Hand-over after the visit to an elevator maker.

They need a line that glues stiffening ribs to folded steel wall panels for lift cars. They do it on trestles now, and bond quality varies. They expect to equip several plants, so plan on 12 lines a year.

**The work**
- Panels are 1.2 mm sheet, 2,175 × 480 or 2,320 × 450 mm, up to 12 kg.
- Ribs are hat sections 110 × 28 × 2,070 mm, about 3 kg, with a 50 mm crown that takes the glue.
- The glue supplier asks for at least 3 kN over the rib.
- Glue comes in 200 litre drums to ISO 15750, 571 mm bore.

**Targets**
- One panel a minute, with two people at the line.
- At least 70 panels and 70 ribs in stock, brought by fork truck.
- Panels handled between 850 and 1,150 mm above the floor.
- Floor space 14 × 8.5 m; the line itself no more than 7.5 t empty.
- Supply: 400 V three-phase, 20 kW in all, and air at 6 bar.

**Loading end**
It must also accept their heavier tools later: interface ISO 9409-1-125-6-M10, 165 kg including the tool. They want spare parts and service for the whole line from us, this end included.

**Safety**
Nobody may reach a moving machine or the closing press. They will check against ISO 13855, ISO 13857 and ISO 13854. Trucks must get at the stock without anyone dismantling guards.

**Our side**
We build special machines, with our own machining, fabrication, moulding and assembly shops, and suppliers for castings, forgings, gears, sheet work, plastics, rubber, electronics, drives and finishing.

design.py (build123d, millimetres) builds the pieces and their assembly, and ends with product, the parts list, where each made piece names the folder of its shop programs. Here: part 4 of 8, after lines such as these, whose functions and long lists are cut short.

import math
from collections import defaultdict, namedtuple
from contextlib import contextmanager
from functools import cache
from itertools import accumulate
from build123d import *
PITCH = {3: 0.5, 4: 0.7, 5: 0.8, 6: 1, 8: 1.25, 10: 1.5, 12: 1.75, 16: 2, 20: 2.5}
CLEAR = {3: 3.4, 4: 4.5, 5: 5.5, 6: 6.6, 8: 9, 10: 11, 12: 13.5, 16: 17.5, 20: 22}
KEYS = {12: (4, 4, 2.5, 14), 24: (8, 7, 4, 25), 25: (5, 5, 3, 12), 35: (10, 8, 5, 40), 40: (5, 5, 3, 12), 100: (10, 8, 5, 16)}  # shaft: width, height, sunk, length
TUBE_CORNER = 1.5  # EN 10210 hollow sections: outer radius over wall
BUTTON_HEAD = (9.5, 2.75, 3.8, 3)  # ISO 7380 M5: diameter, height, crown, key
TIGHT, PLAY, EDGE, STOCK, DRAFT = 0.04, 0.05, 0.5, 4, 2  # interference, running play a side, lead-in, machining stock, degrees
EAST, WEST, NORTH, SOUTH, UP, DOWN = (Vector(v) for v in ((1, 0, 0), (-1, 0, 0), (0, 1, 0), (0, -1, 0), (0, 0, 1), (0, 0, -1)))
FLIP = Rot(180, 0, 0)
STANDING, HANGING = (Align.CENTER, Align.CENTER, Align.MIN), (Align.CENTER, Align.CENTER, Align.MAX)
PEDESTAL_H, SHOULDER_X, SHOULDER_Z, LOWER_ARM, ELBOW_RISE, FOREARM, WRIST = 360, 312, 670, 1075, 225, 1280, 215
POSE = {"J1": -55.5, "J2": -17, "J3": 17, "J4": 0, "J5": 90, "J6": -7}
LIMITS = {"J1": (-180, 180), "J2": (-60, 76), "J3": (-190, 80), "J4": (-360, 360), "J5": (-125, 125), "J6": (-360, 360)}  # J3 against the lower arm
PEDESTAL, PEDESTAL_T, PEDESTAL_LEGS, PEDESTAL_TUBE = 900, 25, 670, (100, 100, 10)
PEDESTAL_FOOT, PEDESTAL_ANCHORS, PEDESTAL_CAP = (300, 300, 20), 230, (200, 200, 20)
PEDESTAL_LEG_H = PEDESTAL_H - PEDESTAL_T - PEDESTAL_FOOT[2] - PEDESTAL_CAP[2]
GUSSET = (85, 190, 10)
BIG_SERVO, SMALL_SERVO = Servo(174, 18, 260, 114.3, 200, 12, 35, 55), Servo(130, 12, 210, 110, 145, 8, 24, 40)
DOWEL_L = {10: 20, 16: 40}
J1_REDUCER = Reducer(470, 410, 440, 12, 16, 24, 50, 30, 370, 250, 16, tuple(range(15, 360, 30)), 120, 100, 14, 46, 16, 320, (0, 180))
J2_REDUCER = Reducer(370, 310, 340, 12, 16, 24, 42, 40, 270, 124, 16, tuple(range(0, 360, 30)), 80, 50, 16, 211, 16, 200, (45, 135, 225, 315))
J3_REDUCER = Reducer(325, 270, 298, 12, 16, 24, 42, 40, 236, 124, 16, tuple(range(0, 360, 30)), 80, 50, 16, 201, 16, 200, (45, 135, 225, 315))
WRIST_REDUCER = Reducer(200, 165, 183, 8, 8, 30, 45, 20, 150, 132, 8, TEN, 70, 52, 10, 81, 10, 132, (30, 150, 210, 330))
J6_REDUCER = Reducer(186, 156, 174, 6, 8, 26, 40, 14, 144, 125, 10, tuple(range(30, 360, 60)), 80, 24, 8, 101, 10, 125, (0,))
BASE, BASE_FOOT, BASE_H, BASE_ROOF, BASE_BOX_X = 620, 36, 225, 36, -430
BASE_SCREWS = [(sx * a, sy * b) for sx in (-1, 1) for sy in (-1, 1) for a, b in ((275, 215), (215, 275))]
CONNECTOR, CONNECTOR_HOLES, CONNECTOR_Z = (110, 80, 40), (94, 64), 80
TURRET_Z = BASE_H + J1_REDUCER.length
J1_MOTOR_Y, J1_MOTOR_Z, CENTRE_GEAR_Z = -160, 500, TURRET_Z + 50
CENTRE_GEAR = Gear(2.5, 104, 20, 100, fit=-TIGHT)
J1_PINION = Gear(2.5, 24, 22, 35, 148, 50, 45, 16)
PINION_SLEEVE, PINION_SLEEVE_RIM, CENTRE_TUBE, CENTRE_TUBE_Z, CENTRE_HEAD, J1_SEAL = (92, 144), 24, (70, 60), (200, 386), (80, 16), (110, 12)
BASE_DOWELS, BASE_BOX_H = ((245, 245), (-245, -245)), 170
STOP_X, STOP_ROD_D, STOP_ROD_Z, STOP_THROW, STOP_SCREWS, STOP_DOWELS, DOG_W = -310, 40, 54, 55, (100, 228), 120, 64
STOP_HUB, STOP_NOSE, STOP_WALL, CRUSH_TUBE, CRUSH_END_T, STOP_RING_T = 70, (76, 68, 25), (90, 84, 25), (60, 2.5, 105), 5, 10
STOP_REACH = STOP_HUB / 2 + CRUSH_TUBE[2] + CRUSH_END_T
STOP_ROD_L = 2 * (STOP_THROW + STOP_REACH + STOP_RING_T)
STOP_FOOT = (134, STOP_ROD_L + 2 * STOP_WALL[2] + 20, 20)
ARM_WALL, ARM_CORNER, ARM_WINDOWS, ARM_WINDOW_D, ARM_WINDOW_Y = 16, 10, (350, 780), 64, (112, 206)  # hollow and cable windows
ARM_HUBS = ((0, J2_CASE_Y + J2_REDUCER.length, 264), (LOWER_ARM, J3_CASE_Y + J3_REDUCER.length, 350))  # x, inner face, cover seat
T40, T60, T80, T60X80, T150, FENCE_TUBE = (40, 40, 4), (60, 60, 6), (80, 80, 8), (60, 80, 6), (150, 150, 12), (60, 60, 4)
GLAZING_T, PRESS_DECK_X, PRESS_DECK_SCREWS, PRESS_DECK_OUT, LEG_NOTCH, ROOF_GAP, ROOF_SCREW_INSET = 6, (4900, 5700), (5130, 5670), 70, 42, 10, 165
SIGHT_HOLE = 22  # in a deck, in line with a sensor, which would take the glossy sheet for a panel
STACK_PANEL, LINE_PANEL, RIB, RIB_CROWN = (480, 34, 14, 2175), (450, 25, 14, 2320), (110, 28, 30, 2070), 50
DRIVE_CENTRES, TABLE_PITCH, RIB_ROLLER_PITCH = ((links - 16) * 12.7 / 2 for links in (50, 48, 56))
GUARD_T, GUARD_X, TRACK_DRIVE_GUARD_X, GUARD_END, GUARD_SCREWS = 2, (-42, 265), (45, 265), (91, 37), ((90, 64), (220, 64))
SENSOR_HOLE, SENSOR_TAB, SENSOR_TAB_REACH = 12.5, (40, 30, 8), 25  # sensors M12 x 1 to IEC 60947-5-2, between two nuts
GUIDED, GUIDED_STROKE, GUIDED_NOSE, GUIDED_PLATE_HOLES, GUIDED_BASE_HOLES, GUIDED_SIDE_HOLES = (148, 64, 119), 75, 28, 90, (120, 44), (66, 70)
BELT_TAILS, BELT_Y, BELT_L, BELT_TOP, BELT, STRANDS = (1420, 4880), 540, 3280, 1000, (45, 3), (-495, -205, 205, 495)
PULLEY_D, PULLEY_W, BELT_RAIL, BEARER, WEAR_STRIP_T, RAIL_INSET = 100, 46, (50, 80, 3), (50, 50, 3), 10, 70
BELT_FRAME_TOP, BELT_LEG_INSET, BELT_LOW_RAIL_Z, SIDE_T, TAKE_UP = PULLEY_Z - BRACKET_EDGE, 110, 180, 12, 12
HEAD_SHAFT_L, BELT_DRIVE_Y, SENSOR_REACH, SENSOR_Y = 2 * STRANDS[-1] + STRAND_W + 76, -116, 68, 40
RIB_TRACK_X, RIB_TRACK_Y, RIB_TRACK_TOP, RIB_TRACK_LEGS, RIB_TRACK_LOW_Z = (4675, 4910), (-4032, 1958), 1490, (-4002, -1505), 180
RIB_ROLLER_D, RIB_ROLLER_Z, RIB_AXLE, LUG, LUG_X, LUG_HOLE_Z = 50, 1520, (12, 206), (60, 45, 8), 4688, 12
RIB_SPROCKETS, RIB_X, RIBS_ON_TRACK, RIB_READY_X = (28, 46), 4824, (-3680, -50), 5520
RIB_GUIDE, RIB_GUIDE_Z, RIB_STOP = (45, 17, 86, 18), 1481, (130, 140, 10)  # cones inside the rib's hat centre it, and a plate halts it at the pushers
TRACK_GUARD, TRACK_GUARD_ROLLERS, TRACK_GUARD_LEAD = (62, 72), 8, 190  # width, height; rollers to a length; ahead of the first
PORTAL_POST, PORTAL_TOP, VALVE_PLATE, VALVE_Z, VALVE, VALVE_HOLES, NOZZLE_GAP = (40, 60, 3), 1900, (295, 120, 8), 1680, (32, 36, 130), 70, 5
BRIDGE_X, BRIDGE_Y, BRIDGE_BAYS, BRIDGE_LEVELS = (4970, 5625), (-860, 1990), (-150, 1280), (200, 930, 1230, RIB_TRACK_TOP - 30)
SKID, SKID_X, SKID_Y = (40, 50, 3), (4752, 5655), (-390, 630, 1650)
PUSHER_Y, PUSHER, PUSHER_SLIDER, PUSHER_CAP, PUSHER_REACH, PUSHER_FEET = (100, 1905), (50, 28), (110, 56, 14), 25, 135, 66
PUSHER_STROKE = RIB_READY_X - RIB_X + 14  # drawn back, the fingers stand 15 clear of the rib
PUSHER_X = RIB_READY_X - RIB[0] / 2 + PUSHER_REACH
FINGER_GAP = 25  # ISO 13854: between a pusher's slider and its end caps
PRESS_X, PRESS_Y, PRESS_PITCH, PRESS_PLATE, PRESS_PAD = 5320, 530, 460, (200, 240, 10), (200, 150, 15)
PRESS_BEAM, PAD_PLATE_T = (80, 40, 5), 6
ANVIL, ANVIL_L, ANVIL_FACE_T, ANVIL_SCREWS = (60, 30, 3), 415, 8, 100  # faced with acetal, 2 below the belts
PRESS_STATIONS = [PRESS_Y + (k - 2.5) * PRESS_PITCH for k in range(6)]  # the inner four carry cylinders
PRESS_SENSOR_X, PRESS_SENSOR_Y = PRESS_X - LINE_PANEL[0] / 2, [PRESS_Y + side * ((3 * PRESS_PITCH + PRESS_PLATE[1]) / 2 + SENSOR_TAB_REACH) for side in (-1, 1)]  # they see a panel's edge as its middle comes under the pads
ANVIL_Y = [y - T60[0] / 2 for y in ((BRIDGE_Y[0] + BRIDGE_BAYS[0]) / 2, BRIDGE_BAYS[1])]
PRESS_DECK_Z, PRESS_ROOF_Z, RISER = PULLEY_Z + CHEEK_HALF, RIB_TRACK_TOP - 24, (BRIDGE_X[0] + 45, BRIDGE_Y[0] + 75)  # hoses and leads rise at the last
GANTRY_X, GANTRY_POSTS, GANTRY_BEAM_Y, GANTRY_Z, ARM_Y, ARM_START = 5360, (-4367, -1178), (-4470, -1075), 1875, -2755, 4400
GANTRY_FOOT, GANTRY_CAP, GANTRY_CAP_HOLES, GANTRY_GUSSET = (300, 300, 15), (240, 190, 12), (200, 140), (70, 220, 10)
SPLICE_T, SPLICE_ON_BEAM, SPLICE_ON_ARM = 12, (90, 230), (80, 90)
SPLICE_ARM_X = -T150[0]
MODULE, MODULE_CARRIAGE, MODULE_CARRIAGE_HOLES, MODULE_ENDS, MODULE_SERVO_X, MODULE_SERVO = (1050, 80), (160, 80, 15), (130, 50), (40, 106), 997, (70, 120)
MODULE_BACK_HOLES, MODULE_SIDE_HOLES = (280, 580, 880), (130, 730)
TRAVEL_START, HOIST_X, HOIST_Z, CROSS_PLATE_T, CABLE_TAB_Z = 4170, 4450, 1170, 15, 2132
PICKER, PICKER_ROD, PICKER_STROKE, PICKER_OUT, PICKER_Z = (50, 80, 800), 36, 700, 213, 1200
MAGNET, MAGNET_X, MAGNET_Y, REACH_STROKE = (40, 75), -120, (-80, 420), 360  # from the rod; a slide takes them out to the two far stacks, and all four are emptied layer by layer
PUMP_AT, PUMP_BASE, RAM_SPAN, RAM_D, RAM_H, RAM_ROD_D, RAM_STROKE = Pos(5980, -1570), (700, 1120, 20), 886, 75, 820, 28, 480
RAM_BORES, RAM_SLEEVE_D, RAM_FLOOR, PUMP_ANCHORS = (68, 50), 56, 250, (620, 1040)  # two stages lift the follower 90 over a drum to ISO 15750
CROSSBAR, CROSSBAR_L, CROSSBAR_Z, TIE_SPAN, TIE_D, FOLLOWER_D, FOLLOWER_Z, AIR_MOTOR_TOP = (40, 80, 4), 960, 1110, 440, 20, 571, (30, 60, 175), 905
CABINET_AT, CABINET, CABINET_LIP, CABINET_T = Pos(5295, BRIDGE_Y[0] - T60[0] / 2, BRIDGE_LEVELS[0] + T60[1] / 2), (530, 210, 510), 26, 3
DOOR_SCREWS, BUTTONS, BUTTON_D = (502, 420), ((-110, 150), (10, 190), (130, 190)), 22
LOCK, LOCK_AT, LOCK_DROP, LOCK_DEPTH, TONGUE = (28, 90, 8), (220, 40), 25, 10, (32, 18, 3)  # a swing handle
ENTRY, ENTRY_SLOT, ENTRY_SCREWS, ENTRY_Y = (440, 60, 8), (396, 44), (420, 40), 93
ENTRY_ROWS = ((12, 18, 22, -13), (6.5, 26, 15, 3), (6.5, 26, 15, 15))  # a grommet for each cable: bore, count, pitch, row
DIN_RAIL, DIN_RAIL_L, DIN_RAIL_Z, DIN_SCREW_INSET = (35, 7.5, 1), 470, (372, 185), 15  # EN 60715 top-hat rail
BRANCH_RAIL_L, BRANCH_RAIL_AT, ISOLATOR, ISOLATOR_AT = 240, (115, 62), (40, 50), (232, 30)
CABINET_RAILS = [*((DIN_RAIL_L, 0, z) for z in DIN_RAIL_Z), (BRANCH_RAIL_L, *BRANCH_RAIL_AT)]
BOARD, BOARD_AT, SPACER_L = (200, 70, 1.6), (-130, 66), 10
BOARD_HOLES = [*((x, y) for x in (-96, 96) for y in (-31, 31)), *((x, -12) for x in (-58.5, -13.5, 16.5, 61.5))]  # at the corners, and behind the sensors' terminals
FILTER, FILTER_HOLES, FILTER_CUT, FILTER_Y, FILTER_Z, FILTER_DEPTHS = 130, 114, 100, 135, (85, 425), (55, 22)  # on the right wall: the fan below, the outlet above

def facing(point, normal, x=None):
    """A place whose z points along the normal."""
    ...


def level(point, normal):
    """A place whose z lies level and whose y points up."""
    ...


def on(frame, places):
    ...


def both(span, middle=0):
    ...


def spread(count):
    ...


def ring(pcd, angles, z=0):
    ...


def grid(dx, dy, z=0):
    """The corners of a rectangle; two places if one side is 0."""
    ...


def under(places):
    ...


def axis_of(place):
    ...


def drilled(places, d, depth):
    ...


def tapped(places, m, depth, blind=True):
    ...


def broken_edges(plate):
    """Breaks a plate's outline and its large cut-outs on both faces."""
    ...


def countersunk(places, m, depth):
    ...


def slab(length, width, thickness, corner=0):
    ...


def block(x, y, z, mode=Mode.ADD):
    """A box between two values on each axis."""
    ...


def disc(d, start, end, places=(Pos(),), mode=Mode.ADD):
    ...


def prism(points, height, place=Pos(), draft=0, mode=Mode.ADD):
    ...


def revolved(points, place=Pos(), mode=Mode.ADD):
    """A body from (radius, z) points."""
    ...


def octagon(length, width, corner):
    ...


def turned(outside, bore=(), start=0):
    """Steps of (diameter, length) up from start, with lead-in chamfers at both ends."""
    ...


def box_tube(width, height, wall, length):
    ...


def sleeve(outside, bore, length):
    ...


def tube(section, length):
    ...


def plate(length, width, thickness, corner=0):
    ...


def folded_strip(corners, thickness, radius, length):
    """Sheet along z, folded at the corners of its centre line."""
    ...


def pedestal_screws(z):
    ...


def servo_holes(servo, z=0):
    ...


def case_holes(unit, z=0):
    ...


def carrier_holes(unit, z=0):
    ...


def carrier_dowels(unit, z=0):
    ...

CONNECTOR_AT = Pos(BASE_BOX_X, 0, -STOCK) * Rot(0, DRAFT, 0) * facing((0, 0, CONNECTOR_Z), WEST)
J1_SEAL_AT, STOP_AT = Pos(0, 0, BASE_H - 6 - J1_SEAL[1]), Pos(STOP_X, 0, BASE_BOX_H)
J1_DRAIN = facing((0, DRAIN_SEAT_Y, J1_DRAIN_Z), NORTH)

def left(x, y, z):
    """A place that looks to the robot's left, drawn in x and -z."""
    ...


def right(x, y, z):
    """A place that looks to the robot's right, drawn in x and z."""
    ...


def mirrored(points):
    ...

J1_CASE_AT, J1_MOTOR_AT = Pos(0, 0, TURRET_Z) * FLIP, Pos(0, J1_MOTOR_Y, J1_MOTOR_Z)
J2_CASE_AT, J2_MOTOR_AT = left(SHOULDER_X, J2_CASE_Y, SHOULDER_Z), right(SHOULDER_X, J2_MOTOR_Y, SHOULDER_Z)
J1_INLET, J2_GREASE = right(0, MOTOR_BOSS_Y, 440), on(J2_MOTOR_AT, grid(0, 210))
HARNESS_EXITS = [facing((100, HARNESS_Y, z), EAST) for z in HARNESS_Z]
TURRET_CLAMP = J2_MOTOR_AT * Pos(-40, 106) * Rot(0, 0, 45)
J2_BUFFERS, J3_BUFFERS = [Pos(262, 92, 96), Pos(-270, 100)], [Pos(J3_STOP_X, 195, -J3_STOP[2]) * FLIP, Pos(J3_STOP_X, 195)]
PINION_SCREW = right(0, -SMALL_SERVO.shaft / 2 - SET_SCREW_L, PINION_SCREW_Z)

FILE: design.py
def make_rib_guide():
    d, tip, height, cone = RIB_GUIDE
    with BuildPart() as guide:
        revolved([(CLEAR[6] / 2, 0), (d / 2 - EDGE, 0), (d / 2, EDGE), (d / 2, height - cone), (tip / 2, height), (5.5, height), (5.5, height - 14), (CLEAR[6] / 2, height - 14)])
    return guide.part


def make_guide_tab():
    _, width, thickness = SENSOR_TAB
    with BuildPart() as tab:
        block((-25, RIB_TRACK_X[1] - T60[0] / 2 - RIB_X), both(width), (0, thickness))
        tapped([Pos(0, 0, thickness)], 6, thickness, blind=False)
    return tab.part


RIB_STOP_Y = RIBS_ON_TRACK[1] + RIB[3] + 1 + RIB_STOP[2]


def make_rib_stop_arm():
    return tube(T40, RIB_STOP_Y - RIB_STOP[2] - RIB_TRACK_Y[1])


def make_rib_stop():
    return plate(*RIB_STOP, 10)


TRACK_GUARD_FOLDS = [(GUARD_T / 2, 2), (GUARD_T / 2, TRACK_GUARD[1] + 1), (3 - TRACK_GUARD[0], TRACK_GUARD[1] + 1), (3 - TRACK_GUARD[0], 2)]
TRACK_GUARD_NOTCHES = [((*TRACK_GUARD_FOLDS[-1], TRACK_GUARD_LEAD + k * RIB_ROLLER_PITCH), 96, 40) for k in range(TRACK_GUARD_ROLLERS)]  # for the rollers' necks
TRACK_GUARD_SCREWS = [facing((GUARD_T, LUG_HOLE_Z, TRACK_GUARD_LEAD + k * RIB_ROLLER_PITCH), EAST) for k in (0, 3, 6)]


def make_track_guard():
    with BuildPart() as guard:
        folded_strip(TRACK_GUARD_FOLDS, GUARD_T, GUARD_T, TRACK_GUARD_ROLLERS * RIB_ROLLER_PITCH - 1)
        drilled(TRACK_GUARD_SCREWS, CLEAR[5], GUARD_T)
        for (x, y, z), across, along in TRACK_GUARD_NOTCHES:
            block(both(2 * GUARD_T, x), both(across, y), both(along, z), Mode.SUBTRACT)
    return guard.part


GLUE_BEADS = both(VALVE[0] + 1, RIB_X - sum(RIB_TRACK_X) / 2)  # on the rib's crown, which the operators then turn onto the panel


def make_valve_plate():
    with BuildPart() as part:
        slab(*VALVE_PLATE)
        tapped([Pos(x, y, VALVE_PLATE[2]) for x in GLUE_BEADS for y in both(VALVE_HOLES)], 5, VALVE_PLATE[2], blind=False)
    return part.part


def make_glue_valve():
    width, depth, height = VALVE
    down = right(0, 0, depth / 2)
    with BuildPart() as valve:
        slab(width, height, depth, 3)
        tip = VALVE_Z - RIB_ROLLER_Z - RIB_ROLLER_D / 2 - RIB[1] - NOZZLE_GAP
        revolved([(0, -120), (7, -120), (7, -100), (14, -100), (14, 80), (6, 84), (6, tip - 10), (2, tip), (0, tip)], down)
        drilled(grid(0, VALVE_HOLES, depth), CLEAR[5], depth)
    return valve.part


# Bridge, rib pushers and press

BRIDGE_L = BRIDGE_Y[1] - BRIDGE_Y[0] - T60[0]


def make_bridge_leg():
    return tube(T60, RIB_TRACK_TOP)


def make_bay_leg():
    return tube(T60, BRIDGE_LEVELS[1] + T60[1] / 2)


def make_bay_rail():
    return tube(T60, BRIDGE_BAYS[0] - BRIDGE_Y[0] - T60[0])


def make_press_anvil():
    with BuildPart() as anvil:
        box_tube(*ANVIL, ANVIL_L)
        tapped([left(0, ANVIL[1] / 2, z) for z in both(ANVIL_SCREWS, ANVIL_L / 2)], 4, ANVIL[2], blind=False)
    return anvil.part


ANVIL_FACE = [(-30, 0), (30, 0), (30, 4), (22, ANVIL_FACE_T), (-22, ANVIL_FACE_T), (-30, 4)]  # a ramp on each side


def make_anvil_face():
    with BuildPart() as face:
        prism(ANVIL_FACE, ANVIL_L)
        countersunk([left(0, ANVIL_FACE_T, z) for z in both(ANVIL_SCREWS, ANVIL_L / 2)], 4, ANVIL_FACE_T)
    return face.part


def make_bridge_tie():
    return tube(T60, BRIDGE_X[1] - BRIDGE_X[0] - T60[0])


def make_bridge_rail():
    return tube(T60, BRIDGE_L)


def make_bridge_post():
    return tube(T60, BRIDGE_LEVELS[3] - BRIDGE_LEVELS[2] - T60[1])


def make_skid_bar():
    return tube(SKID, SKID_X[1] - SKID_X[0])


def make_press_bearer():
    return tube(T40, BRIDGE_X[1] - BRIDGE_X[0] + T60[0])


def make_bridge_top_rail():
    with BuildPart() as rail:
        box_tube(*T60, BRIDGE_L)
        tapped([left(0, T60[1] / 2, z) for y in PUSHER_Y for z in both(PUSHER_FEET, y - BRIDGE_Y[0] - T60[0] / 2)], 5, T60[2], blind=False)
    return rail.part


def pusher_feet(z):
    return [Pos(x - PUSHER_X, y, z) for x in BRIDGE_X for y in both(PUSHER_FEET)]


def rodless_barrel(stroke, cap, gap=0):
    (width, height), ends = PUSHER, (-stroke - PUSHER_SLIDER[0] / 2, PUSHER_SLIDER[0] / 2)
    block((ends[0] - gap - PUSHER_CAP, ends[1] + gap + cap), both(width), (0, height + PUSHER_SLIDER[2] - 2))
    block((ends[0] - gap, ends[1] + gap), both(width), (height, 2 * height), Mode.SUBTRACT)
    block(ends, both(12), (height - 12, height), Mode.SUBTRACT)  # slot of the piston's yoke, under its sealing band


def make_rodless_cylinder():
    with BuildPart() as barrel:
        rodless_barrel(PUSHER_STROKE, PUSHER_CAP, FINGER_GAP)
        for x in BRIDGE_X:
            block(both(36, x - PUSHER_X), both(PUSHER_FEET + 14), (0, 5))
        drilled(pusher_feet(5), CLEAR[5], 5)
    return barrel.part


def slider_holes(lift=0):
    return grid(70, 0, PUSHER[1] + PUSHER_SLIDER[2] + lift)


def make_rodless_slider():
    (width, height), (length, over, rise) = PUSHER, PUSHER_SLIDER
    with BuildPart() as slider:
        block(both(length), both(over), (height - 10, height + rise))
        block(both(length), both(width + 2 * PLAY), (0, height + PLAY), Mode.SUBTRACT)
        block(both(length), both(12 - 2 * PLAY), (height - 11, height + 1))
        drilled(slider_holes(), 5, 11)
    return slider.part


FINGER_FOLDS = [(-45, 1.5), (PUSHER_REACH + 2.5, 1.5), (PUSHER_REACH + 2.5, 36)]


def make_pusher_finger():
    with BuildPart() as finger:
        folded_strip(FINGER_FOLDS, 3, 3, PUSHER[0])
        drilled(on(left(0, 3, PUSHER[0] / 2), grid(70, 0)), CLEAR[5], 3)
    return finger.part


def make_button_screw():
    """ISO 7380 M5 x 10, for sheet and thin feet. On the pusher fingers its low head passes under a rib that lies on the skid bars"""
    (head, height, crown, key), rim = BUTTON_HEAD, 0.4
    with BuildPart() as screw:
        with BuildSketch(Plane.XZ):
            with BuildLine():
                Polyline((crown / 2, height), (0, height), (0, 0), (head / 2, 0), (head / 2, rim))
                RadiusArc((crown / 2, height), (head / 2, rim), 0.6 * head)
            make_face()
        revolve(axis=Axis.Z)
        disc(5, -10, 0)
        with BuildSketch(Plane.XY.offset(height)):
            RegularPolygon(key / 2, 6, major_radius=False)
        extrude(amount=-2, mode=Mode.SUBTRACT)
    return screw.part


def make_press_plate():
    thickness = PRESS_PLATE[2]
    with BuildPart() as part:
        slab(*PRESS_PLATE)
        drilled(grid(*GUIDED_BASE_HOLES[::-1], thickness), CLEAR[8], thickness)
    return part.part


PRESS_BEAM_SCREWS = [z for y in PRESS_STATIONS[1:-1] for z in both(GUIDED_PLATE_HOLES, y - PRESS_Y)]


def make_press_beam():
    with BuildPart() as beam:
        box_tube(*PRESS_BEAM, RIB[3])
        holes = [right(0, -PRESS_BEAM[1] / 2, RIB[3] / 2 + z) for z in PRESS_BEAM_SCREWS]
        drilled(holes, CLEAR[8], PRESS_BEAM[1])
        drilled(holes, 15, PRESS_BEAM[2])  # the heads pass the lower wall
    return beam.part


def make_press_pad():
    return plate(*PRESS_PAD)


def make_pad_plate():
    return plate(*PRESS_PAD[:2], PAD_PLATE_T)


# The press's decks and roofs, each with x from the press's middle and y along the bridge

TAB_Y, DECK_EDGE = BELT_RAIL[0] / 2 + SENSOR_TAB_REACH, BELT_RAIL[0] / 2 + 1  # from a strand's middle
ROOF_W, ROOF_PITCH = BRIDGE_X[1] - BRIDGE_X[0] - T60[0], BRIDGE_L / 3


def make_glazing_tab():
    length, width, thickness = SENSOR_TAB
    with BuildPart() as tab:
        block((-SENSOR_TAB_REACH, length - SENSOR_TAB_REACH), both(width), (0, thickness))
        tapped([Pos(0, 0, thickness)], 5, thickness, blind=False)
    return tab.part


def rail_tabs(strand, way):
    """On one side of a belt rail; each looks away from it."""
    return [facing((x - PRESS_X, strand + way.Y * TAB_Y, GLAZING_T), UP, way) for x in PRESS_DECK_SCREWS]


def leg_tabs(end):
    inward = (NORTH, SOUTH)[end]
    return [facing((x - PRESS_X, BRIDGE_Y[end] + inward.Y * (T60[0] / 2 + SENSOR_TAB_REACH), GLAZING_T), UP, inward) for x in BRIDGE_X]


def anvil_tabs(end):
    return [facing((way.X * (ANVIL[0] / 2 + SENSOR_TAB_REACH), ANVIL_Y[end] + ANVIL_L / 2, GLAZING_T), UP, way) for way in (EAST, WEST)]


def bay_tabs(end):
    return rail_tabs(BELT_Y + STRANDS[-end], (SOUTH, NORTH)[end]) + leg_tabs(end) + anvil_tabs(end)


def strand_deck(pitch):
    block([x - PRESS_X for x in PRESS_DECK_X], (DECK_EDGE, pitch - DECK_EDGE), (0, GLAZING_T))
    drilled(rail_tabs(0, NORTH) + rail_tabs(pitch, SOUTH), CLEAR[6], GLAZING_T)


def make_side_deck():
    with BuildPart() as deck:
        strand_deck(STRANDS[1] - STRANDS[0])
    return deck.part


def make_middle_deck():
    with BuildPart() as deck:
        strand_deck(STRANDS[2] - STRANDS[1])
        drilled([Pos(BELT_TAILS[1] + BELT_LEG_INSET - SENSOR_REACH - PRESS_X, SENSOR_Y - STRANDS[1], GLAZING_T)], SIGHT_HOLE, GLAZING_T)  # the belts' sensor looks through it
    return deck.part


def bay_deck(end):
    out = 2 * end - 1
    inner, legs = BELT_Y + STRANDS[-end] + out * DECK_EDGE, BRIDGE_Y[end]
    with BuildPart() as deck:
        block([x - PRESS_X for x in PRESS_DECK_X], sorted((inner, legs - out * LEG_NOTCH)), (0, GLAZING_T))
        block((BRIDGE_X[0] + LEG_NOTCH - PRESS_X, BRIDGE_X[1] - LEG_NOTCH - PRESS_X), sorted((inner, legs + out * PRESS_DECK_OUT)), (0, GLAZING_T))
        block(both(ANVIL[0] + 4), both(ANVIL_L + 4, ANVIL_Y[end] + ANVIL_L / 2), (0, GLAZING_T), Mode.SUBTRACT)
        fillet(deck.edges().filter_by(Axis.Z), 4)
        drilled(bay_tabs(end), CLEAR[6], GLAZING_T)
        drilled([Pos(PRESS_SENSOR_X - PRESS_X, PRESS_SENSOR_Y[end], GLAZING_T)], SIGHT_HOLE, GLAZING_T)
        if not end:
            drilled([Pos(RISER[0] - PRESS_X, RISER[1], GLAZING_T)], 26, GLAZING_T)
    return deck.part


def make_near_deck():
    return bay_deck(0)


def make_far_deck():
    return bay_deck(1)


def roof_tabs():
    return [facing((-way.X * (ROOF_W / 2 - SENSOR_TAB_REACH), y, GLAZING_T), UP, way) for way in (EAST, WEST) for y in both(ROOF_PITCH - 2 * ROOF_SCREW_INSET)]


def make_press_roof():
    with BuildPart() as roof:
        slab(ROOF_W - 2 * ROOF_GAP, ROOF_PITCH - 4, GLAZING_T, 5)
        drilled(roof_tabs(), CLEAR[6], GLAZING_T)
    return roof.part


# Gantry

GANTRY_POST_L = GANTRY_Z - T150[1] / 2 - 2 * GANTRY_CAP[2] - GANTRY_FOOT[2]


def make_gantry_post():
    return tube(T150, GANTRY_POST_L)


def make_gantry_foot():
    with BuildPart() as foot:
        slab(*GANTRY_FOOT, 10)
        drilled(grid(250, 170, GANTRY_FOOT[2]) + grid(170, 250, GANTRY_FOOT[2]), CLEAR[16], GANTRY_FOOT[2])
    return foot.part


def make_gantry_gusset():
    foot, height, thickness = GANTRY_GUSSET
    with BuildPart() as gusset:
        prism([(0, 0), (foot, 0), (foot, 12), (10, height), (0, height)], thickness)
    return gusset.part


def make_post_cap():
    with BuildPart() as cap:
        slab(*GANTRY_CAP, 10)
        drilled(grid(*GANTRY_CAP_HOLES, GANTRY_CAP[2]), CLEAR[12], GANTRY_CAP[2])
    return cap.part


def make_beam_seat():
    with BuildPart() as seat:
        slab(*GANTRY_CAP, 10)
        tapped(grid(*GANTRY_CAP_HOLES, GANTRY_CAP[2]), 12, GANTRY_CAP[2], blind=False)
    return seat.part


def top_and_bottom(z, holes):
    """Holes in the upper and lower wall of a gantry tube."""
    return on(left(0, T150[1] / 2, z), holes) + on(right(0, -T150[1] / 2, z), holes)


def make_gantry_beam():
    with BuildPart() as beam:
        box_tube(*T150, GANTRY_BEAM_Y[1] - GANTRY_BEAM_Y[0])
        tapped(top_and_bottom(ARM_Y - GANTRY_BEAM_Y[0], grid(*SPLICE_ON_BEAM)), 10, T150[2], blind=False)
    return beam.part


def make_gantry_arm():
    with BuildPart() as arm:
        box_tube(*T150, GANTRY_X - T150[0] / 2 - ARM_START)
        tapped(top_and_bottom(GANTRY_X + SPLICE_ARM_X - ARM_START, grid(*SPLICE_ON_ARM[::-1])), 10, T150[2], blind=False)
        drilled([facing((T150[0] / 2, 0, TRAVEL_START + x - ARM_START), EAST) for x in MODULE_BACK_HOLES], CLEAR[8], T150[0])
    return arm.part


def make_arm_cap():
    return plate(T150[0], T150[1], 5, TUBE_CORNER * T150[2])


def make_beam_cap():
    half = T150[0] / 2
    with BuildPart() as cap:
        prism([(-GANTRY_CAP[0] / 2, -half), (GANTRY_CAP[0] / 2, -half), (half, half), (-half, half)], 8)
    return cap.part


def splice_holes(z):
    return grid(*SPLICE_ON_BEAM, z) + on(Pos(SPLICE_ARM_X, 0), grid(*SPLICE_ON_ARM, z))


def make_splice_plate():
    half = T150[0] / 2
    side = [(half, 2 * half), (-half, 2 * half), (-2 * half, half), (-3 * half, half)]
    with BuildPart() as splice:
        prism(side + mirrored(side), SPLICE_T)
        drilled(splice_holes(SPLICE_T), CLEAR[10], SPLICE_T)
    return splice.part


def module_back_holes(lift=0):
    return under([Pos(x, 0, -MODULE[1] / 2 - lift) for x in MODULE_BACK_HOLES])


def module_side_holes(way, lift=0):
    return [facing(way * (MODULE[1] / 2 + lift) + (x, 0, z), way) for x in MODULE_SIDE_HOLES for z in both(60)]


def make_linear_module():
    (length, side), run = MODULE, (MODULE_ENDS[0], MODULE[0] - MODULE_ENDS[1])
    with BuildPart() as profile:
        block((0, length), both(side), (-side / 2, side / 2 + 10))
        block(run, both(side), (side / 2, side), Mode.SUBTRACT)
        block(run, both(36), (side / 2 - 12, side), Mode.SUBTRACT)  # way of the belt and the guide
        block(run, both(50), (side / 2 - 30, side / 2 - 12), Mode.SUBTRACT)
        for y in both(40):  # T-slots
            block(run, both(6, y), (-side / 2, 5 - side / 2), Mode.SUBTRACT)
            block(run, both(8, 2 * y), both(6), Mode.SUBTRACT)
        drilled(module_back_holes(), 8, 14)
        drilled(module_side_holes(NORTH) + module_side_holes(SOUTH), 6, 14)
    return profile.part


def module_carriage_holes(lift=0):
    return grid(*MODULE_CARRIAGE_HOLES, MODULE[1] / 2 + MODULE_CARRIAGE[2] + lift)


def make_module_carriage():
    (length, width, height), face = MODULE_CARRIAGE, MODULE[1] / 2
    with BuildPart() as carriage:
        block(both(length), both(width), (face + 0.5, face + height))
        block(both(length), both(35), (face - 13, face + 1))
        block(both(length), both(50 - 2 * PLAY), (face - 30 + PLAY, face - 12 - PLAY))
        drilled(module_carriage_holes(), 8, 13)
    return carriage.part


def make_module_servo():
    side, length = MODULE_SERVO
    with BuildPart() as servo:
        slab(side, side, 12, 4)
        disc(side - 8, 0, 40)
        prism(octagon(side, side, 8), length - 40, Pos(0, 0, 40))
        disc(side - 14, 0, length + 14)
    return servo.part


def make_cross_plate():
    with BuildPart() as part:
        block(both(MODULE_CARRIAGE[0]), (-MODULE_CARRIAGE[0] / 2, CABLE_TAB_Z - GANTRY_Z), (0, CROSS_PLATE_T))
        drilled(grid(*MODULE_CARRIAGE_HOLES, CROSS_PLATE_T) + grid(*MODULE_CARRIAGE_HOLES[::-1], CROSS_PLATE_T), CLEAR[8], CROSS_PLATE_T)
    return part.part


def make_cable_tab():
    return plate(MODULE_CARRIAGE[0], 240, 6)


def make_cable_tray():
    with BuildPart() as tray:
        block((40, 940), (-40, 130), (0, 4))
        broken_edges(tray)
        drilled([Pos(x, y, 4) for x in MODULE_SIDE_HOLES for y in both(60)], CLEAR[6], 4)
    return tray.part


def make_picker_cylinder():
    width, depth, length = PICKER
    with BuildPart() as barrel:
        slab(width, depth, length, 4)
        block(both(PICKER_ROD + 2 * PLAY), both(PICKER_ROD + 2 * PLAY), (0, 60), Mode.SUBTRACT)
        block(both(42), both(42), (60, 80 + PICKER_STROKE), Mode.SUBTRACT)
        drilled([facing((-width / 2, y, HOIST_Z + z - PICKER_Z), WEST) for z in MODULE_SIDE_HOLES for y in both(60)], CLEAR[6], width)
    return barrel.part


def make_picker_rod():
    top = PICKER_STROKE + 100
    with BuildPart() as rod:
        slab(PICKER_ROD, PICKER_ROD, top, 3)
        block(both(42 - 2 * PLAY), both(42 - 2 * PLAY), (top - 20, top))
        drilled(under(grid(0, 20)), 6, 24)
    return rod.part


REACH_H = PUSHER[1] + PUSHER_SLIDER[2]
REACH_SCREWS = on(Pos(-MAGNET_X, 0), grid(0, 20, REACH_H - 2))


def make_reach_cylinder():
    with BuildPart() as barrel:
        rodless_barrel(REACH_STROKE, 20 - MAGNET_X - PUSHER_SLIDER[0] / 2)
        drilled(REACH_SCREWS, CLEAR[6], REACH_H)
    return barrel.part


def make_reach_slider():
    return make_rodless_slider()


def make_picker_bar():
    with BuildPart() as bar:
        slab(90, 50, 10)
        block(both(40), (MAGNET_Y[0] - 20, MAGNET_Y[1] + 20), (0, 10))
        drilled(slider_holes(10 - REACH_H), CLEAR[5], 10)
        tapped([Pos(0, y, 10) for y in MAGNET_Y], 8, 10, blind=False)
    return bar.part


def make_rib_magnet():
    with BuildPart() as magnet:
        turned([(MAGNET[0], 30), (18, MAGNET[1] - 30), (8, 10)], start=-MAGNET[1])
    return magnet.part


# Drum pump

def make_pump_base():
    with BuildPart() as base:
        slab(*PUMP_BASE, 40)
        broken_edges(base)
        tapped(grid(0, RAM_SPAN, PUMP_BASE[2]), 20, PUMP_BASE[2], blind=False)
        drilled(grid(*PUMP_ANCHORS, PUMP_BASE[2]), CLEAR[12], PUMP_BASE[2])
    return base.part


ROD_TOP = CROSSBAR_Z + CROSSBAR[1] - CROSSBAR[2]


def make_ram_barrel():
    with BuildPart() as barrel:
        turned([(20, PUMP_BASE[2] - 1), (110, 15), (RAM_D, RAM_H - PUMP_BASE[2] - 15)], start=1)
        disc(RAM_BORES[0], RAM_FLOOR, RAM_FLOOR + RAM_STROKE + 30, mode=Mode.SUBTRACT)
        disc(RAM_SLEEVE_D + 2 * PLAY, RAM_FLOOR, RAM_H, mode=Mode.SUBTRACT)
    return barrel.part


def make_ram_sleeve():
    with BuildPart() as stage:
        turned([(RAM_BORES[0] - 2 * PLAY, 30), (RAM_SLEEVE_D, RAM_H + 6 - RAM_FLOOR - 30)], start=RAM_FLOOR)
        disc(RAM_BORES[1], RAM_FLOOR + 10, RAM_FLOOR + RAM_STROKE + 40, mode=Mode.SUBTRACT)
        disc(RAM_ROD_D + 2 * PLAY, RAM_FLOOR, RAM_H + 6, mode=Mode.SUBTRACT)
    return stage.part


def make_ram_rod():
    with BuildPart() as rod:
        turned([(RAM_BORES[1] - 2 * PLAY, 30), (RAM_ROD_D, CROSSBAR_Z - RAM_FLOOR - 41), (TIE_D, ROD_TOP - CROSSBAR_Z + 1)], start=RAM_FLOOR + 10)
        drilled([Pos(0, 0, ROD_TOP)], 12, 26)
    return rod.part


CROSSBAR_HOLES = (*both(RAM_SPAN), *both(TIE_SPAN), 0)


def make_pump_crossbar():
    with BuildPart() as bar:
        box_tube(*CROSSBAR, CROSSBAR_L)
        holes = [right(0, -CROSSBAR[1] / 2, CROSSBAR_L / 2 + y) for y in CROSSBAR_HOLES]
        drilled(holes, CLEAR[12], CROSSBAR[1])
        drilled(holes, TIE_D + 1, CROSSBAR[2])  # the rods pass the lower wall
    return bar.part


def tie_rod(length):
    with BuildPart() as rod:
        disc(TIE_D, 0, length)
        tapped([FLIP, Pos(0, 0, length)], 12, 24)
    return rod.part


def make_follower_rod():
    return tie_rod(ROD_TOP - FOLLOWER_Z[1])


def make_pump_hanger():
    return tie_rod(ROD_TOP - AIR_MOTOR_TOP)


def make_follower_plate():
    (bottom, floor, top), r = FOLLOWER_Z, FOLLOWER_D / 2 - 20
    with BuildPart() as follower:
        revolved([(0, bottom), (r, bottom), (r, top), (r - 14, top), (r - 14, floor), (105, floor), (105, 130), (70, 130), (70, 165), (0, 165)])
        with Locations((0, 0, bottom + 35), (0, 0, top - 30)):  # wipers
            Torus(r - 2, 22)
        revolved([(110, floor), (r - 14, floor), (r - 14, top), (110, top)], mode=Mode.SUBTRACT)
        disc(12, floor, floor + 20, grid(0, TIE_SPAN))
        disc(44, floor, 220, [Pos(45, 165)])  # bleed valve
        disc(56, floor, floor + 22, [Pos(0, -160)])  # vent plug
    return follower.part


def make_glue_pump():
    with BuildPart() as pump:
        turned([(90, 25), (48, 140), (100, 110), (56, 140), (24, 110), (280, 15), (230, AIR_MOTOR_TOP - 720), (280, 15), (12, 20)], start=165)
        disc(12, 430, 700, ring(84, spread(3)))  # stand-offs of the air motor
        disc(10, 700, AIR_MOTOR_TOP - 5, ring(256, spread(4)))
    return pump.part


# Line cabinet

def cabinet_folds():
    x, y = (CABINET[0] - CABINET_T) / 2, CABINET[1] - CABINET_T / 2
    return [(CABINET_LIP - x, CABINET_T / 2), (-x, CABINET_T / 2), (-x, y), (x, y), (x, CABINET_T / 2), (x - CABINET_LIP, CABINET_T / 2)]


def on_back_wall(x, z):
    return right(x, CABINET[1] - CABINET_T, z)


def rail_holes(length, z=0):
    return grid(length - 2 * DIN_SCREW_INSET, 0, z)


DOOR_AT, WALL_H = right(0, 0, CABINET[2] / 2 - CABINET_T), CABINET[2] - 2 * CABINET_T
FILTERS_AT = [level((CABINET[0] / 2, FILTER_Y, z), EAST) for z in FILTER_Z]
FILTER_CUTS = [(tuple(place.position), FILTER_CUT, FILTER_CUT) for place in FILTERS_AT]


def make_cabinet_wall():
    with BuildPart() as wall:
        folded_strip(cabinet_folds(), CABINET_T, CABINET_T, WALL_H)
        tapped(on(DOOR_AT, grid(*DOOR_SCREWS)) + [hole for length, x, z in CABINET_RAILS for hole in on(on_back_wall(x, z), rail_holes(length))], 4, CABINET_T, blind=False)
        tapped(on(on_back_wall(*BOARD_AT), board_holes()), 3, CABINET_T, blind=False)
        for place in FILTERS_AT:
            with Locations(place):
                Box(FILTER_CUT, FILTER_CUT, CABINET_T, align=HANGING, mode=Mode.SUBTRACT)
            tapped(on(place, grid(FILTER_HOLES, FILTER_HOLES)), 4, CABINET_T, blind=False)
    return wall.part


def make_cabinet_roof():
    with BuildPart() as roof:
        slab(*CABINET[:2], CABINET_T, 2 * CABINET_T)
        drilled([Pos(ISOLATOR_AT[0], ISOLATOR_AT[1] - CABINET[1] / 2, CABINET_T)], BUTTON_D + 0.5, CABINET_T)
    return roof.part


def make_cabinet_floor():
    y = ENTRY_Y - CABINET[1] / 2
    with BuildPart() as floor:
        slab(*CABINET[:2], CABINET_T, 2 * CABINET_T)
        block(both(ENTRY_SLOT[0]), both(ENTRY_SLOT[1], y), (0, CABINET_T), Mode.SUBTRACT)
        tapped(on(Pos(0, y), grid(*ENTRY_SCREWS, CABINET_T)), 4, CABINET_T, blind=False)
    return floor.part


def filter_housing(depth):
    """A gasketed flange and a louvred box; the mat behind the louvres is left out"""
    slab(FILTER, FILTER, 4, 6)
    prism(octagon(FILTER, FILTER, 26), depth)
    disc(FILTER_CUT, 0, depth - 4, mode=Mode.SUBTRACT)
    with Locations((0, 0, depth)), GridLocations(0, 10, 1, 9):
        Box(FILTER_CUT, 7, 4, align=HANGING, mode=Mode.SUBTRACT)
    drilled(grid(FILTER_HOLES, FILTER_HOLES, 4), CLEAR[4], 4)


def make_cabinet_fan():
    with BuildPart() as fan:
        filter_housing(FILTER_DEPTHS[0])
        disc(40, 0, 25)
        for size in ((FILTER_CUT + 4, 4), (4, FILTER_CUT + 4)):
            slab(*size, 3)
    return fan.part


def make_outlet_filter():
    with BuildPart() as outlet:
        filter_housing(FILTER_DEPTHS[1])
    return outlet.part


def make_earth_stud():
    with BuildPart() as stud:
        turned([(12, 3), (10, 6), (6, 7)])
    return stud.part


def make_cabinet_door():
    with BuildPart() as door:
        slab(CABINET[0] - 8, WALL_H, CABINET_T, 6)
        drilled(grid(*DOOR_SCREWS, CABINET_T), CLEAR[4], CABINET_T)
        drilled([Pos(x, y, CABINET_T) for x, y in (*BUTTONS, LOCK_AT)], BUTTON_D + 0.5, CABINET_T)
    return door.part


def make_door_lock():
    width, height, thickness = LOCK
    with BuildPart() as lock:
        for inset, top in ((0, thickness), (10, thickness + 4)):
            with BuildSketch(), Locations((0, -LOCK_DROP)):
                RectangleRounded(width - inset, height - inset, 6)
            extrude(amount=top)
        disc(BUTTON_D, -CABINET_T - LOCK_DEPTH, 0)
        drilled([Pos(0, 0, -CABINET_T - LOCK_DEPTH) * FLIP], 6, 12)
    return lock.part


def make_lock_tongue():
    reach, width, thickness = TONGUE
    with BuildPart() as tongue:
        block((-width / 2, reach), both(width), (0, thickness))
        block((reach - 10, reach), both(width), (CABINET_T - LOCK_DEPTH, 0))
        drilled([Pos(0, 0, thickness)], CLEAR[6], thickness)
    return tongue.part


def entry_holes():
    return [(bore, Pos((k - (count - 1) / 2) * pitch, y, ENTRY[2])) for bore, count, pitch, y in ENTRY_ROWS for k in range(count)]


def make_cable_entry():
    with BuildPart() as strip:
        slab(*ENTRY, 6)
        for bore, count, pitch, y in ENTRY_ROWS:
            with Locations((0, y)), GridLocations(pitch, 0, count, 1):
                Hole(bore / 2)
        drilled(grid(*ENTRY_SCREWS, ENTRY[2]), CLEAR[4], ENTRY[2])
    return strip.part


def hat_rail(length):
    width, height, wall = DIN_RAIL
    with BuildPart() as rail:
        block(both(length), both(27), (0, height))
        block(both(length), both(width), (height - wall, height))
        block(both(length), both(27 - 2 * wall), (wall, height), Mode.SUBTRACT)
        drilled(rail_holes(length, wall), CLEAR[4], wall)
    return rail.part


def make_top_hat_rail():
    return hat_rail(DIN_RAIL_L)


def make_branch_rail():
    return hat_rail(BRANCH_RAIL_L)


def rail_module(width, height, depth):
    """A case that clips on the top-hat rail, with a row of terminals above and below."""
    with BuildPart() as case:
        block(both(width), both(height), (2, depth - 30))
        block(both(width), both(height - 32), (2, depth))
        block(both(width), both(DIN_RAIL[0]), (0, DIN_RAIL[1]), Mode.SUBTRACT)
        drilled([Pos(x, y, depth - 30) for x in range(6 - int(width / 2), int(width / 2) - 3, 10) for y in both(height - 16)], 5, 8)
    return case.part


def make_inverter():
    return rail_module(66, 130, 130)


def make_servo_drive():
    return rail_module(56, 160, 150)


def make_main_breaker():
    return rail_module(72, 90, 75)


def make_contactor():
    return rail_module(45, 85, 95)


def make_safety_relay():
    return rail_module(68, 100, 115)


def make_power_supply():
    return rail_module(60, 125, 125)


def make_line_controller():
    return rail_module(110, 100, 75)


def make_valve_island():
    return rail_module(130, 110, 70)


def make_dump_valve():
    return rail_module(30, 110, 90)


def make_branch_breaker():
    return rail_module(54, 90, 75)


def make_isolator():
    side, depth = ISOLATOR
    with BuildPart() as switch:
        prism(octagon(side, side, 4), depth, FLIP)
        disc(BUTTON_D, 0, CABINET_T + 8)
    return switch.part


def make_isolator_handle():
    with BuildPart() as handle:
        slab(48, 48, 12, 5)
        block(both(44), both(10), (12, 34))
        disc(BUTTON_D, 0, 9, mode=Mode.SUBTRACT)
        drilled([left(12, 5, 24)], 7, 10)  # for a padlock
    return handle.part


def board_holes(z=0):
    return [Pos(x, y, z) for x, y in BOARD_HOLES]


def make_sensor_board():
    with BuildPart() as board:
        slab(*BOARD)
        drilled(board_holes(BOARD[2]), 3.2, BOARD[2])
    return board.part


def make_board_spacer():
    with BuildPart() as spacer:
        with BuildSketch():
            RegularPolygon(2.75, 6, major_radius=False)
        extrude(amount=SPACER_L)
        disc(3, -5, 0)
        drilled([Pos(0, 0, SPACER_L)], 3, 7)
    return spacer.part


def make_stop_button():
    with BuildPart() as button:
        turned([(20, 28), (BUTTON_D, 16), (30, 8), (20, 10), (40, 14)], start=-44)
    return button.part


def make_push_button():
    with BuildPart() as button:
        turned([(20, 28), (BUTTON_D, 16), (30, 12), (22, 8)], start=-44)
    return button.part


def make_button_nut():
    return sleeve(30, BUTTON_D, 8)


# The assembly: where each copy stands, on which body, what holds it and how it comes in

PLACES, BODIES = defaultdict(list), {"floor": []}
JOINS, JOINTS, COUPLES, DRIVES, LOOPS, SPRINGS, STOPS, FOLLOWERS, CABLES, TOOLS, MOUNTED, ORDER = ([] for _ in range(12))
NOW = {"body": "floor", "steps": ORDER}


def on_body(name):
    NOW["body"] = name
    BODIES.setdefault(name, [])


def stand(piece, place, body=None):
    PLACES[piece].append(place)
    name = f"{piece}-{len(PLACES[piece])}"
    BODIES.setdefault(body or NOW["body"], []).append(name)
    return name


@contextmanager
def moving(name):
    """What is put inside belongs to this body."""
    outer = NOW["body"]
    on_body(name)
    yield
    on_body(outer)


def step(names, way, travel=120, **more):
    NOW["steps"].append({"put": list(names), **(more or {"from": way, "travel": travel})})
    return names


def join(names, others, how):
    JOINS.extend([name, other, how] for name in names for other in others)


def put(piece, places, way=1, travel=120, to=(), by=None):
    """Stands copies of a piece. They come in from a direction, or along their own z (1 or -1)."""
    places = places if isinstance(places, list) else [places]
    names = step([stand(piece, place) for place in places], way if isinstance(way, Vector) else axis_of(places[0]) * way, travel)
    join(names, to, by)
    return names


def screws(m, length, places, around=None, travel=0, sideways=None):
    """Socket screws; under an overhang they come in sideways, or toward the point that they stand around."""
    if around is None and sideways is None:
        return put(f"Screw M{m}x{length}", places, travel=travel or length + 5)
    for place in places:
        step([stand(f"Screw M{m}x{length}", place)], None, path=[axis_of(place) * (travel or length + 6), sideways if around is None else (place.position - around).normalized() * 500])

@contextmanager
def aside(way, travel=200, first=None):
    """What is put inside is built on the bench and comes in as one; first is a move that it needs to leave its place."""
    outer, steps = NOW["steps"], []
    NOW["steps"] = steps
    yield
    name = steps[0].get("group") or steps[0]["put"][0]
    NOW["steps"] = outer
    outer.append({"group": f"{name} unit", "steps": steps})
    step([f"@{name} unit"], way, travel, **({"path": [first, way * travel]} if first else {}))


def joint(name, parent, place, span=None, kind="hinge", **more):
    """A joint along the z of a place; it moves the body of the same name."""
    JOINTS.append({"name": name, "type": kind, "on": parent, "moves": name, "at": place.position, "axis": axis_of(place), **({"range": list(span)} if span else {}), **more})


def couple(follower, driver, ratio, between, **more):
    COUPLES.append({"follows": follower, "drive": driver, "between": between, **({"ratio": ratio} if ratio else {}), **more})


def drive(name, by, rated, peak, speed, brake=True, past=None):
    DRIVES.append({"joint": name, "by": list(by), "rated": rated, "peak": peak, "speed": speed, "brake": brake, **({"with": past} if past else {})})


def bearing(size, place, shaft_body, housing_body, way=1, travel=120):
    return step([stand(f"Inner ring {size}", place, shaft_body), stand(f"Outer ring {size}", place, housing_body)], axis_of(place) * way, travel)


def seat_bearing(rings, shaft, housing, inner="press", outer="press"):
    """A ring that stands still under its load may be a slip fit, in retaining compound."""
    join(rings[:1], shaft, inner)
    join(rings[1:], housing, outer)


def fit_key(d, place, shaft, along=None):
    """Inside a hub it is brought along the shaft, then pressed down."""
    piece, seat = "Small key" if d == 12 else "Key", place * facing((d / 2 - KEYS[d][2], 0, 0), EAST, UP)
    join(step([stand(piece, seat)], None, path=[axis_of(seat) * 4, along]) if along else put(piece, seat, travel=8), shaft, "press")


def fit_ring(axis, shaft, k, name, way=1):
    """Snaps a shaft's ring into its groove, from the far end (1) or the near one (-1)."""
    z = shaft.rings[k]
    put(f"Snap ring {shaft.d}", spin(axis, 0, z), way, (shaft.end - z if way > 0 else z - shaft.start) + 5, name, "snap")


def fit_dowels(d, places, holder):
    """Each is pressed half into the face that its place lies on."""
    put({10: "Dowel", 16: "Large dowel"}[d], [spin(place, 0, -DOWEL_L[d] / 2) for place in places], travel=DOWEL_L[d], to=holder, by="press")


def fit_grease_points(frame, places):
    inlet, drain = on(frame, places)
    put("Grease nipple", inlet, travel=12)
    put("Drain plug", drain, travel=12)


def meshing(toward, turn, driver, follower):
    """How far a gear is turned to mesh with one that is turned so far and sees it at the angle toward."""
    return toward + 180 - 180 / follower.teeth + (toward - turn) * driver.teeth / follower.teeth


def copies(name, shape):
    return [place * shape for place in PLACES[name]]


def made(folder, material, finish, **more):
    return {"folder": folder, "material": material, "finish": finish, **more}


def bought(name, finish=None, grams=None, threads=(), material="steel", **more):
    return {"bought": name, **({"finish": finish, "material": material, "grams": grams} if finish else {}), **({"threads": list(threads)} if threads else {}), **more}


def threads_at(places, m, depth, male=False, pitch=None):
    return [{"male": male, "d": m, "pitch": pitch or PITCH[m], "from": place.position, "to": (place * Pos(0, 0, -depth)).position} for place in places]


BIG_SERVO_NAME = "AC servo motor 400 V 6 kW, 40 N m, 4000 rpm, with shaft seal, 24 V brake and absolute encoder"
SMALL_SERVO_NAME = "AC servo motor 400 V 2.5 kW, 12 N m, 5000 rpm, with shaft seal, 24 V brake and absolute encoder"
REDUCER_NAMES = {name: f"two-stage cycloidal reducer {unit.rim} mm, {unit.ratio}:1, with main bearings, lip seal and O-rings"
                 for name, unit in (("J1", J1_REDUCER), ("J2", J2_REDUCER), ("J3", J3_REDUCER), ("wrist", WRIST_REDUCER), ("J6", J6_REDUCER))}
AT_BASE = Pos(0, 0, PEDESTAL_H) * Rot(0, 0, 180)
AT_TURRET = AT_BASE * Rot(0, 0, POSE["J1"])
AT_SHOULDER = AT_TURRET * Pos(SHOULDER_X, 0, SHOULDER_Z) * Rot(0, POSE["J2"], 0)
AT_ARM = AT_SHOULDER * Rot(0, -90, 0)
AT_ELBOW = AT_SHOULDER * Pos(0, 0, LOWER_ARM) * Rot(0, POSE["J3"], 0)
AT_WRIST = AT_ELBOW * Pos(FOREARM, 0, ELBOW_RISE) * Rot(POSE["J4"], 0, 0)
AT_LINK = AT_WRIST * Rot(0, POSE["J5"], 0)
AT_FLANGE = AT_LINK * facing((WRIST, 0, 0), EAST) * Rot(0, 0, POSE["J6"])


def spin(place, angle, z=0):
    return place * Pos(0, 0, z) * Rot(0, 0, angle)


def robot_axis(name, parent, place):
    joint(name, parent, place, [limit - POSE[name] for limit in LIMITS[name]])


def reducer_parts(prefix, place, carrier_body, carrier_turn, input_body, input_turn=0):
    return [stand(f"{prefix} reducer case", place), stand(f"{prefix} reducer carrier", spin(place, carrier_turn), carrier_body), stand(f"{prefix} reducer input", spin(place, input_turn), input_body)]


def dowel_carrier(unit, carrier, body):
    """Presses a carrier's dowels in on the bench, where an anvil reaches its back."""
    piece, number = carrier.rsplit("-", 1)
    with moving(body):
        fit_dowels(unit.dowel, on(PLACES[piece][int(number) - 1], carrier_dowels(unit, unit.length)), [carrier])


def case_screws(unit, place):
    screws(unit.screw, 40 if unit is J6_REDUCER else 45, on(place, case_holes(unit, unit.flange)))


def fit_pinion(piece, place):
    """Each slides onto its shaft's key. J1's comes with its bearing, and a centre screw clamps it to the shaft's end; the wrist's have a set screw."""
    if piece != "J1 pinion":
        gear = put(piece, place)
        put("Set screw", place * PINION_SCREW, travel=15)
        return gear
    with aside(axis_of(place)):
        gear = put(piece, place)
        seat_bearing(bearing("6010", spin(place, 0, J1_PINION.hub - 6 - J1_PINION.journal), NOW["body"], "J1", -1, J1_PINION.hub), gear, ["Pinion sleeve-1"])
    screws(12, 130, [spin(place, 0, J1_PINION.hub + J1_PINION.width - 12)])
    return gear


def fit_servo(servo, place, name, turn=0, pinion=None):
    """Bolts a servo on, with its pinion; the rotor is a body of that name. Gives stator, rotor and pinion."""
    size, parent, gear = "Main" if servo is BIG_SERVO else "Wrist", NOW["body"], []
    with aside(axis_of(place), 260):
        stator, rotor, *_ = step([stand(f"{size} servo stator", place), stand(f"{size} servo rotor", spin(place, -turn), name),
                                  stand(f"{size} servo brake", spin(place, 0, servo.length - 45)), stand(f"{size} servo encoder", spin(place, 0, servo.length))], UP)
        if pinion:
            with moving(name):
                gear = fit_pinion(pinion, spin(place * FLIP, turn, 6))
            if servo is SMALL_SERVO:
                join(gear, [rotor], "glue")
    screws(servo.screw, 40 if servo is BIG_SERVO else 30, on(place, servo_holes(servo, servo.flange)))
    joint(name, parent, place * FLIP)
    return [stator, rotor, *gear]


def draw_up_input(place, name):
    with moving(name):
        screws(12, 45, [spin(place * FLIP, 0, BIG_SERVO.shaft_l + 20)], travel=200)


def fit_j1_stop():
    at = AT_BASE * STOP_AT
    ends = [at * level((0, 0, STOP_FOOT[2] + STOP_ROD_Z), way) for way in (NORTH, SOUTH)]
    slider = spin(ends[0], 0, STOP_THROW)
    fit_dowels(16, on(at, grid(0, STOP_DOWELS)), ["Base-1"])
    with aside(-Plane(at).x_dir, first=UP * 22):
        foot = put("Stop foot", at)
        walls = put("Stop wall", [spin(end, 0, STOP_ROD_L / 2) for end in ends], UP, to=foot, by="weld")
    screws(16, 60, on(at, grid(*STOP_SCREWS, STOP_FOOT[2])))
    with aside(-Plane(at).x_dir, first=UP * 18):
        with moving("J1 stop"):
            hub, rings = put("Stop hub", slider), []
            nose = put("Stop nose", spin(slider, 0, -STOP_NOSE[2] / 2), to=hub, by="weld")
            for side in (slider, slider * FLIP):
                can = put("Crush tube", spin(side, 0, STOP_HUB / 2), to=hub, by="weld")
                lid = put("Crush tube end", spin(side, 0, STOP_REACH - CRUSH_END_T), to=can, by="weld")
                rings += put("Buffer ring", spin(side, 0, STOP_REACH), to=lid, by="glue")
        put("Stop rod", spin(ends[0], 0, -STOP_ROD_L / 2), travel=STOP_ROD_L + 5)
    for end in ends:
        screws(20, 60, [spin(end, 0, STOP_ROD_L / 2 + STOP_WALL[2])])
    joint("J1 stop", "floor", slider, (-2 * STOP_THROW, 0), "slide")
    STOPS.extend({"joint": "J1 stop", "at": end, "between": pair} for end, *pair in zip((0, -2 * STOP_THROW), rings, walls))
    FOLLOWERS.append({"joint": "J1 stop", "between": [*nose, "Turret-1"], "pushed": True})


def build_pedestal():
    turns = [Rot(0, 0, turn) for turn in range(0, 360, 90)]
    corners, half, legs = [turn * Pos(PEDESTAL_LEGS / 2, PEDESTAL_LEGS / 2) for turn in turns], PEDESTAL_TUBE[0] / 2, []
    top = PEDESTAL_FOOT[2] + PEDESTAL_LEG_H
    for corner in corners:
        foot = put("Pedestal foot", corner)
        legs += put("Pedestal leg", spin(corner, 0, PEDESTAL_FOOT[2]), to=foot, by="weld")
        put("Pedestal gusset", [corner * turn * right(half, GUSSET[2] / 2, PEDESTAL_FOOT[2]) for turn in turns], UP, 300, foot + legs[-1:], "weld")
        MOUNTED.extend(foot)
    for k, corner in enumerate(corners):
        put("Pedestal tie", corner * facing((-half, 0, top - half), WEST), UP, to=[legs[k], legs[(k + 1) % 4]], by="weld")
    for corner, leg in zip(corners, legs):
        put("Pedestal cap", spin(corner, 0, top), to=[leg], by="weld")
    fit_dowels(16, [Pos(x, y, PEDESTAL_H) for x, y in BASE_DOWELS], put("Pedestal plate", Pos(0, 0, PEDESTAL_H - PEDESTAL_T)))
    put("Pedestal screw", pedestal_screws(PEDESTAL_H - 0.2), travel=50)


def build_turret():
    case_at = AT_TURRET * J1_CASE_AT
    with aside(UP):
        on_body("J1")
        turret = put("Turret", AT_TURRET)
        put("Centre tube", AT_TURRET, DOWN, to=turret, by="press")
        put("Harness grommet", [spin(place, 0, -35) for place in on(AT_TURRET, HARNESS_EXITS)], travel=40, to=turret, by="press")
        put("Harness guide", spin(AT_TURRET, 0, CENTRE_TUBE_Z[0]), DOWN, to=["Centre tube-1"], by="press")
        put("Harness clamp", AT_TURRET * TURRET_CLAMP, travel=20)
        put("Grease nipple", AT_TURRET * J1_INLET, travel=12)
        fit_grease_points(AT_TURRET, J2_GREASE[::-1])
        with aside(DOWN):
            _, carrier, sun = step(reducer_parts("J1", case_at, "floor", POSE["J1"], "J1 centre gear"), UP)
            dowel_carrier(J1_REDUCER, carrier, "floor")
            on_body("J1 centre gear")
            wheel = put("Centre gear", spin(case_at, 0, TURRET_Z - CENTRE_GEAR_Z - CENTRE_GEAR.width), UP, to=[sun], by="press")
        on_body("J1")
        case_screws(J1_REDUCER, case_at)
        on_body("floor")
        with aside(DOWN):
            put("J1 seal", AT_BASE * J1_SEAL_AT, to=put("Base", AT_BASE), by="press")
            put("Drain plug", AT_BASE * J1_DRAIN, travel=12)
        screws(16, 60, under(on(AT_BASE, carrier_holes(J1_REDUCER, BASE_H - BASE_ROOF))))
    screws(20, 60, [AT_BASE * Pos(x, y, BASE_FOOT) for x, y in BASE_SCREWS], Vector(0, 0, PEDESTAL_H + BASE_FOOT))
    fit_j1_stop()
    put("Base connector", AT_BASE * CONNECTOR_AT)
    screws(5, 12, on(AT_BASE * CONNECTOR_AT, grid(*CONNECTOR_HOLES, 5)))
    robot_axis("J1", "floor", AT_TURRET)
    joint("J1 centre gear", "J1", case_at)
    on_body("J1")
    put("Pinion sleeve", spin(AT_TURRET * J1_MOTOR_AT, 0, -4), travel=160, to=turret, by="press")
    *motor, pinion = fit_servo(BIG_SERVO, AT_TURRET * J1_MOTOR_AT, "J1 rotor", meshing(90, 0, CENTRE_GEAR, J1_PINION), "J1 pinion")
    couple("J1 centre gear", "J1", J1_REDUCER.ratio, [sun, carrier], unit=True)
    couple("J1 rotor", "J1 centre gear", -CENTRE_GEAR.teeth / J1_PINION.teeth, [pinion, *wheel])
    drive("J1", motor, 6350, 12000, 110)


def build_shoulder():
    case_at = AT_TURRET * J2_CASE_AT
    with aside(axis_of(case_at)):
        _, carrier, sun = step(reducer_parts("J2", case_at, "J2", POSE["J2"] - 90, "J2 rotor"), UP)
        dowel_carrier(J2_REDUCER, carrier, "J2")
    case_screws(J2_REDUCER, case_at)
    robot_axis("J2", "J1", case_at)
    motor = fit_servo(BIG_SERVO, AT_TURRET * J2_MOTOR_AT, "J2 rotor")
    draw_up_input(AT_TURRET * J2_MOTOR_AT, "J2 rotor")
    couple("J2 rotor", "J2", J2_REDUCER.ratio, [sun, carrier], unit=True)
    drive("J2", motor, 6750, 13400, 110)
    on_body("J2")
    with aside(axis_of(case_at)):
        arm = put("Lower arm", AT_ARM)
        put("Window grommet", [AT_ARM * right(x, y, 0) for x, y in zip(ARM_WINDOWS, ARM_WINDOW_Y)], travel=60, to=arm, by="press")
        for place in on(AT_ARM, J2_BUFFERS + J3_BUFFERS):
            put("Axis buffer", place, travel=15)
    close_hub(ARM_HUBS[0], J2_REDUCER)
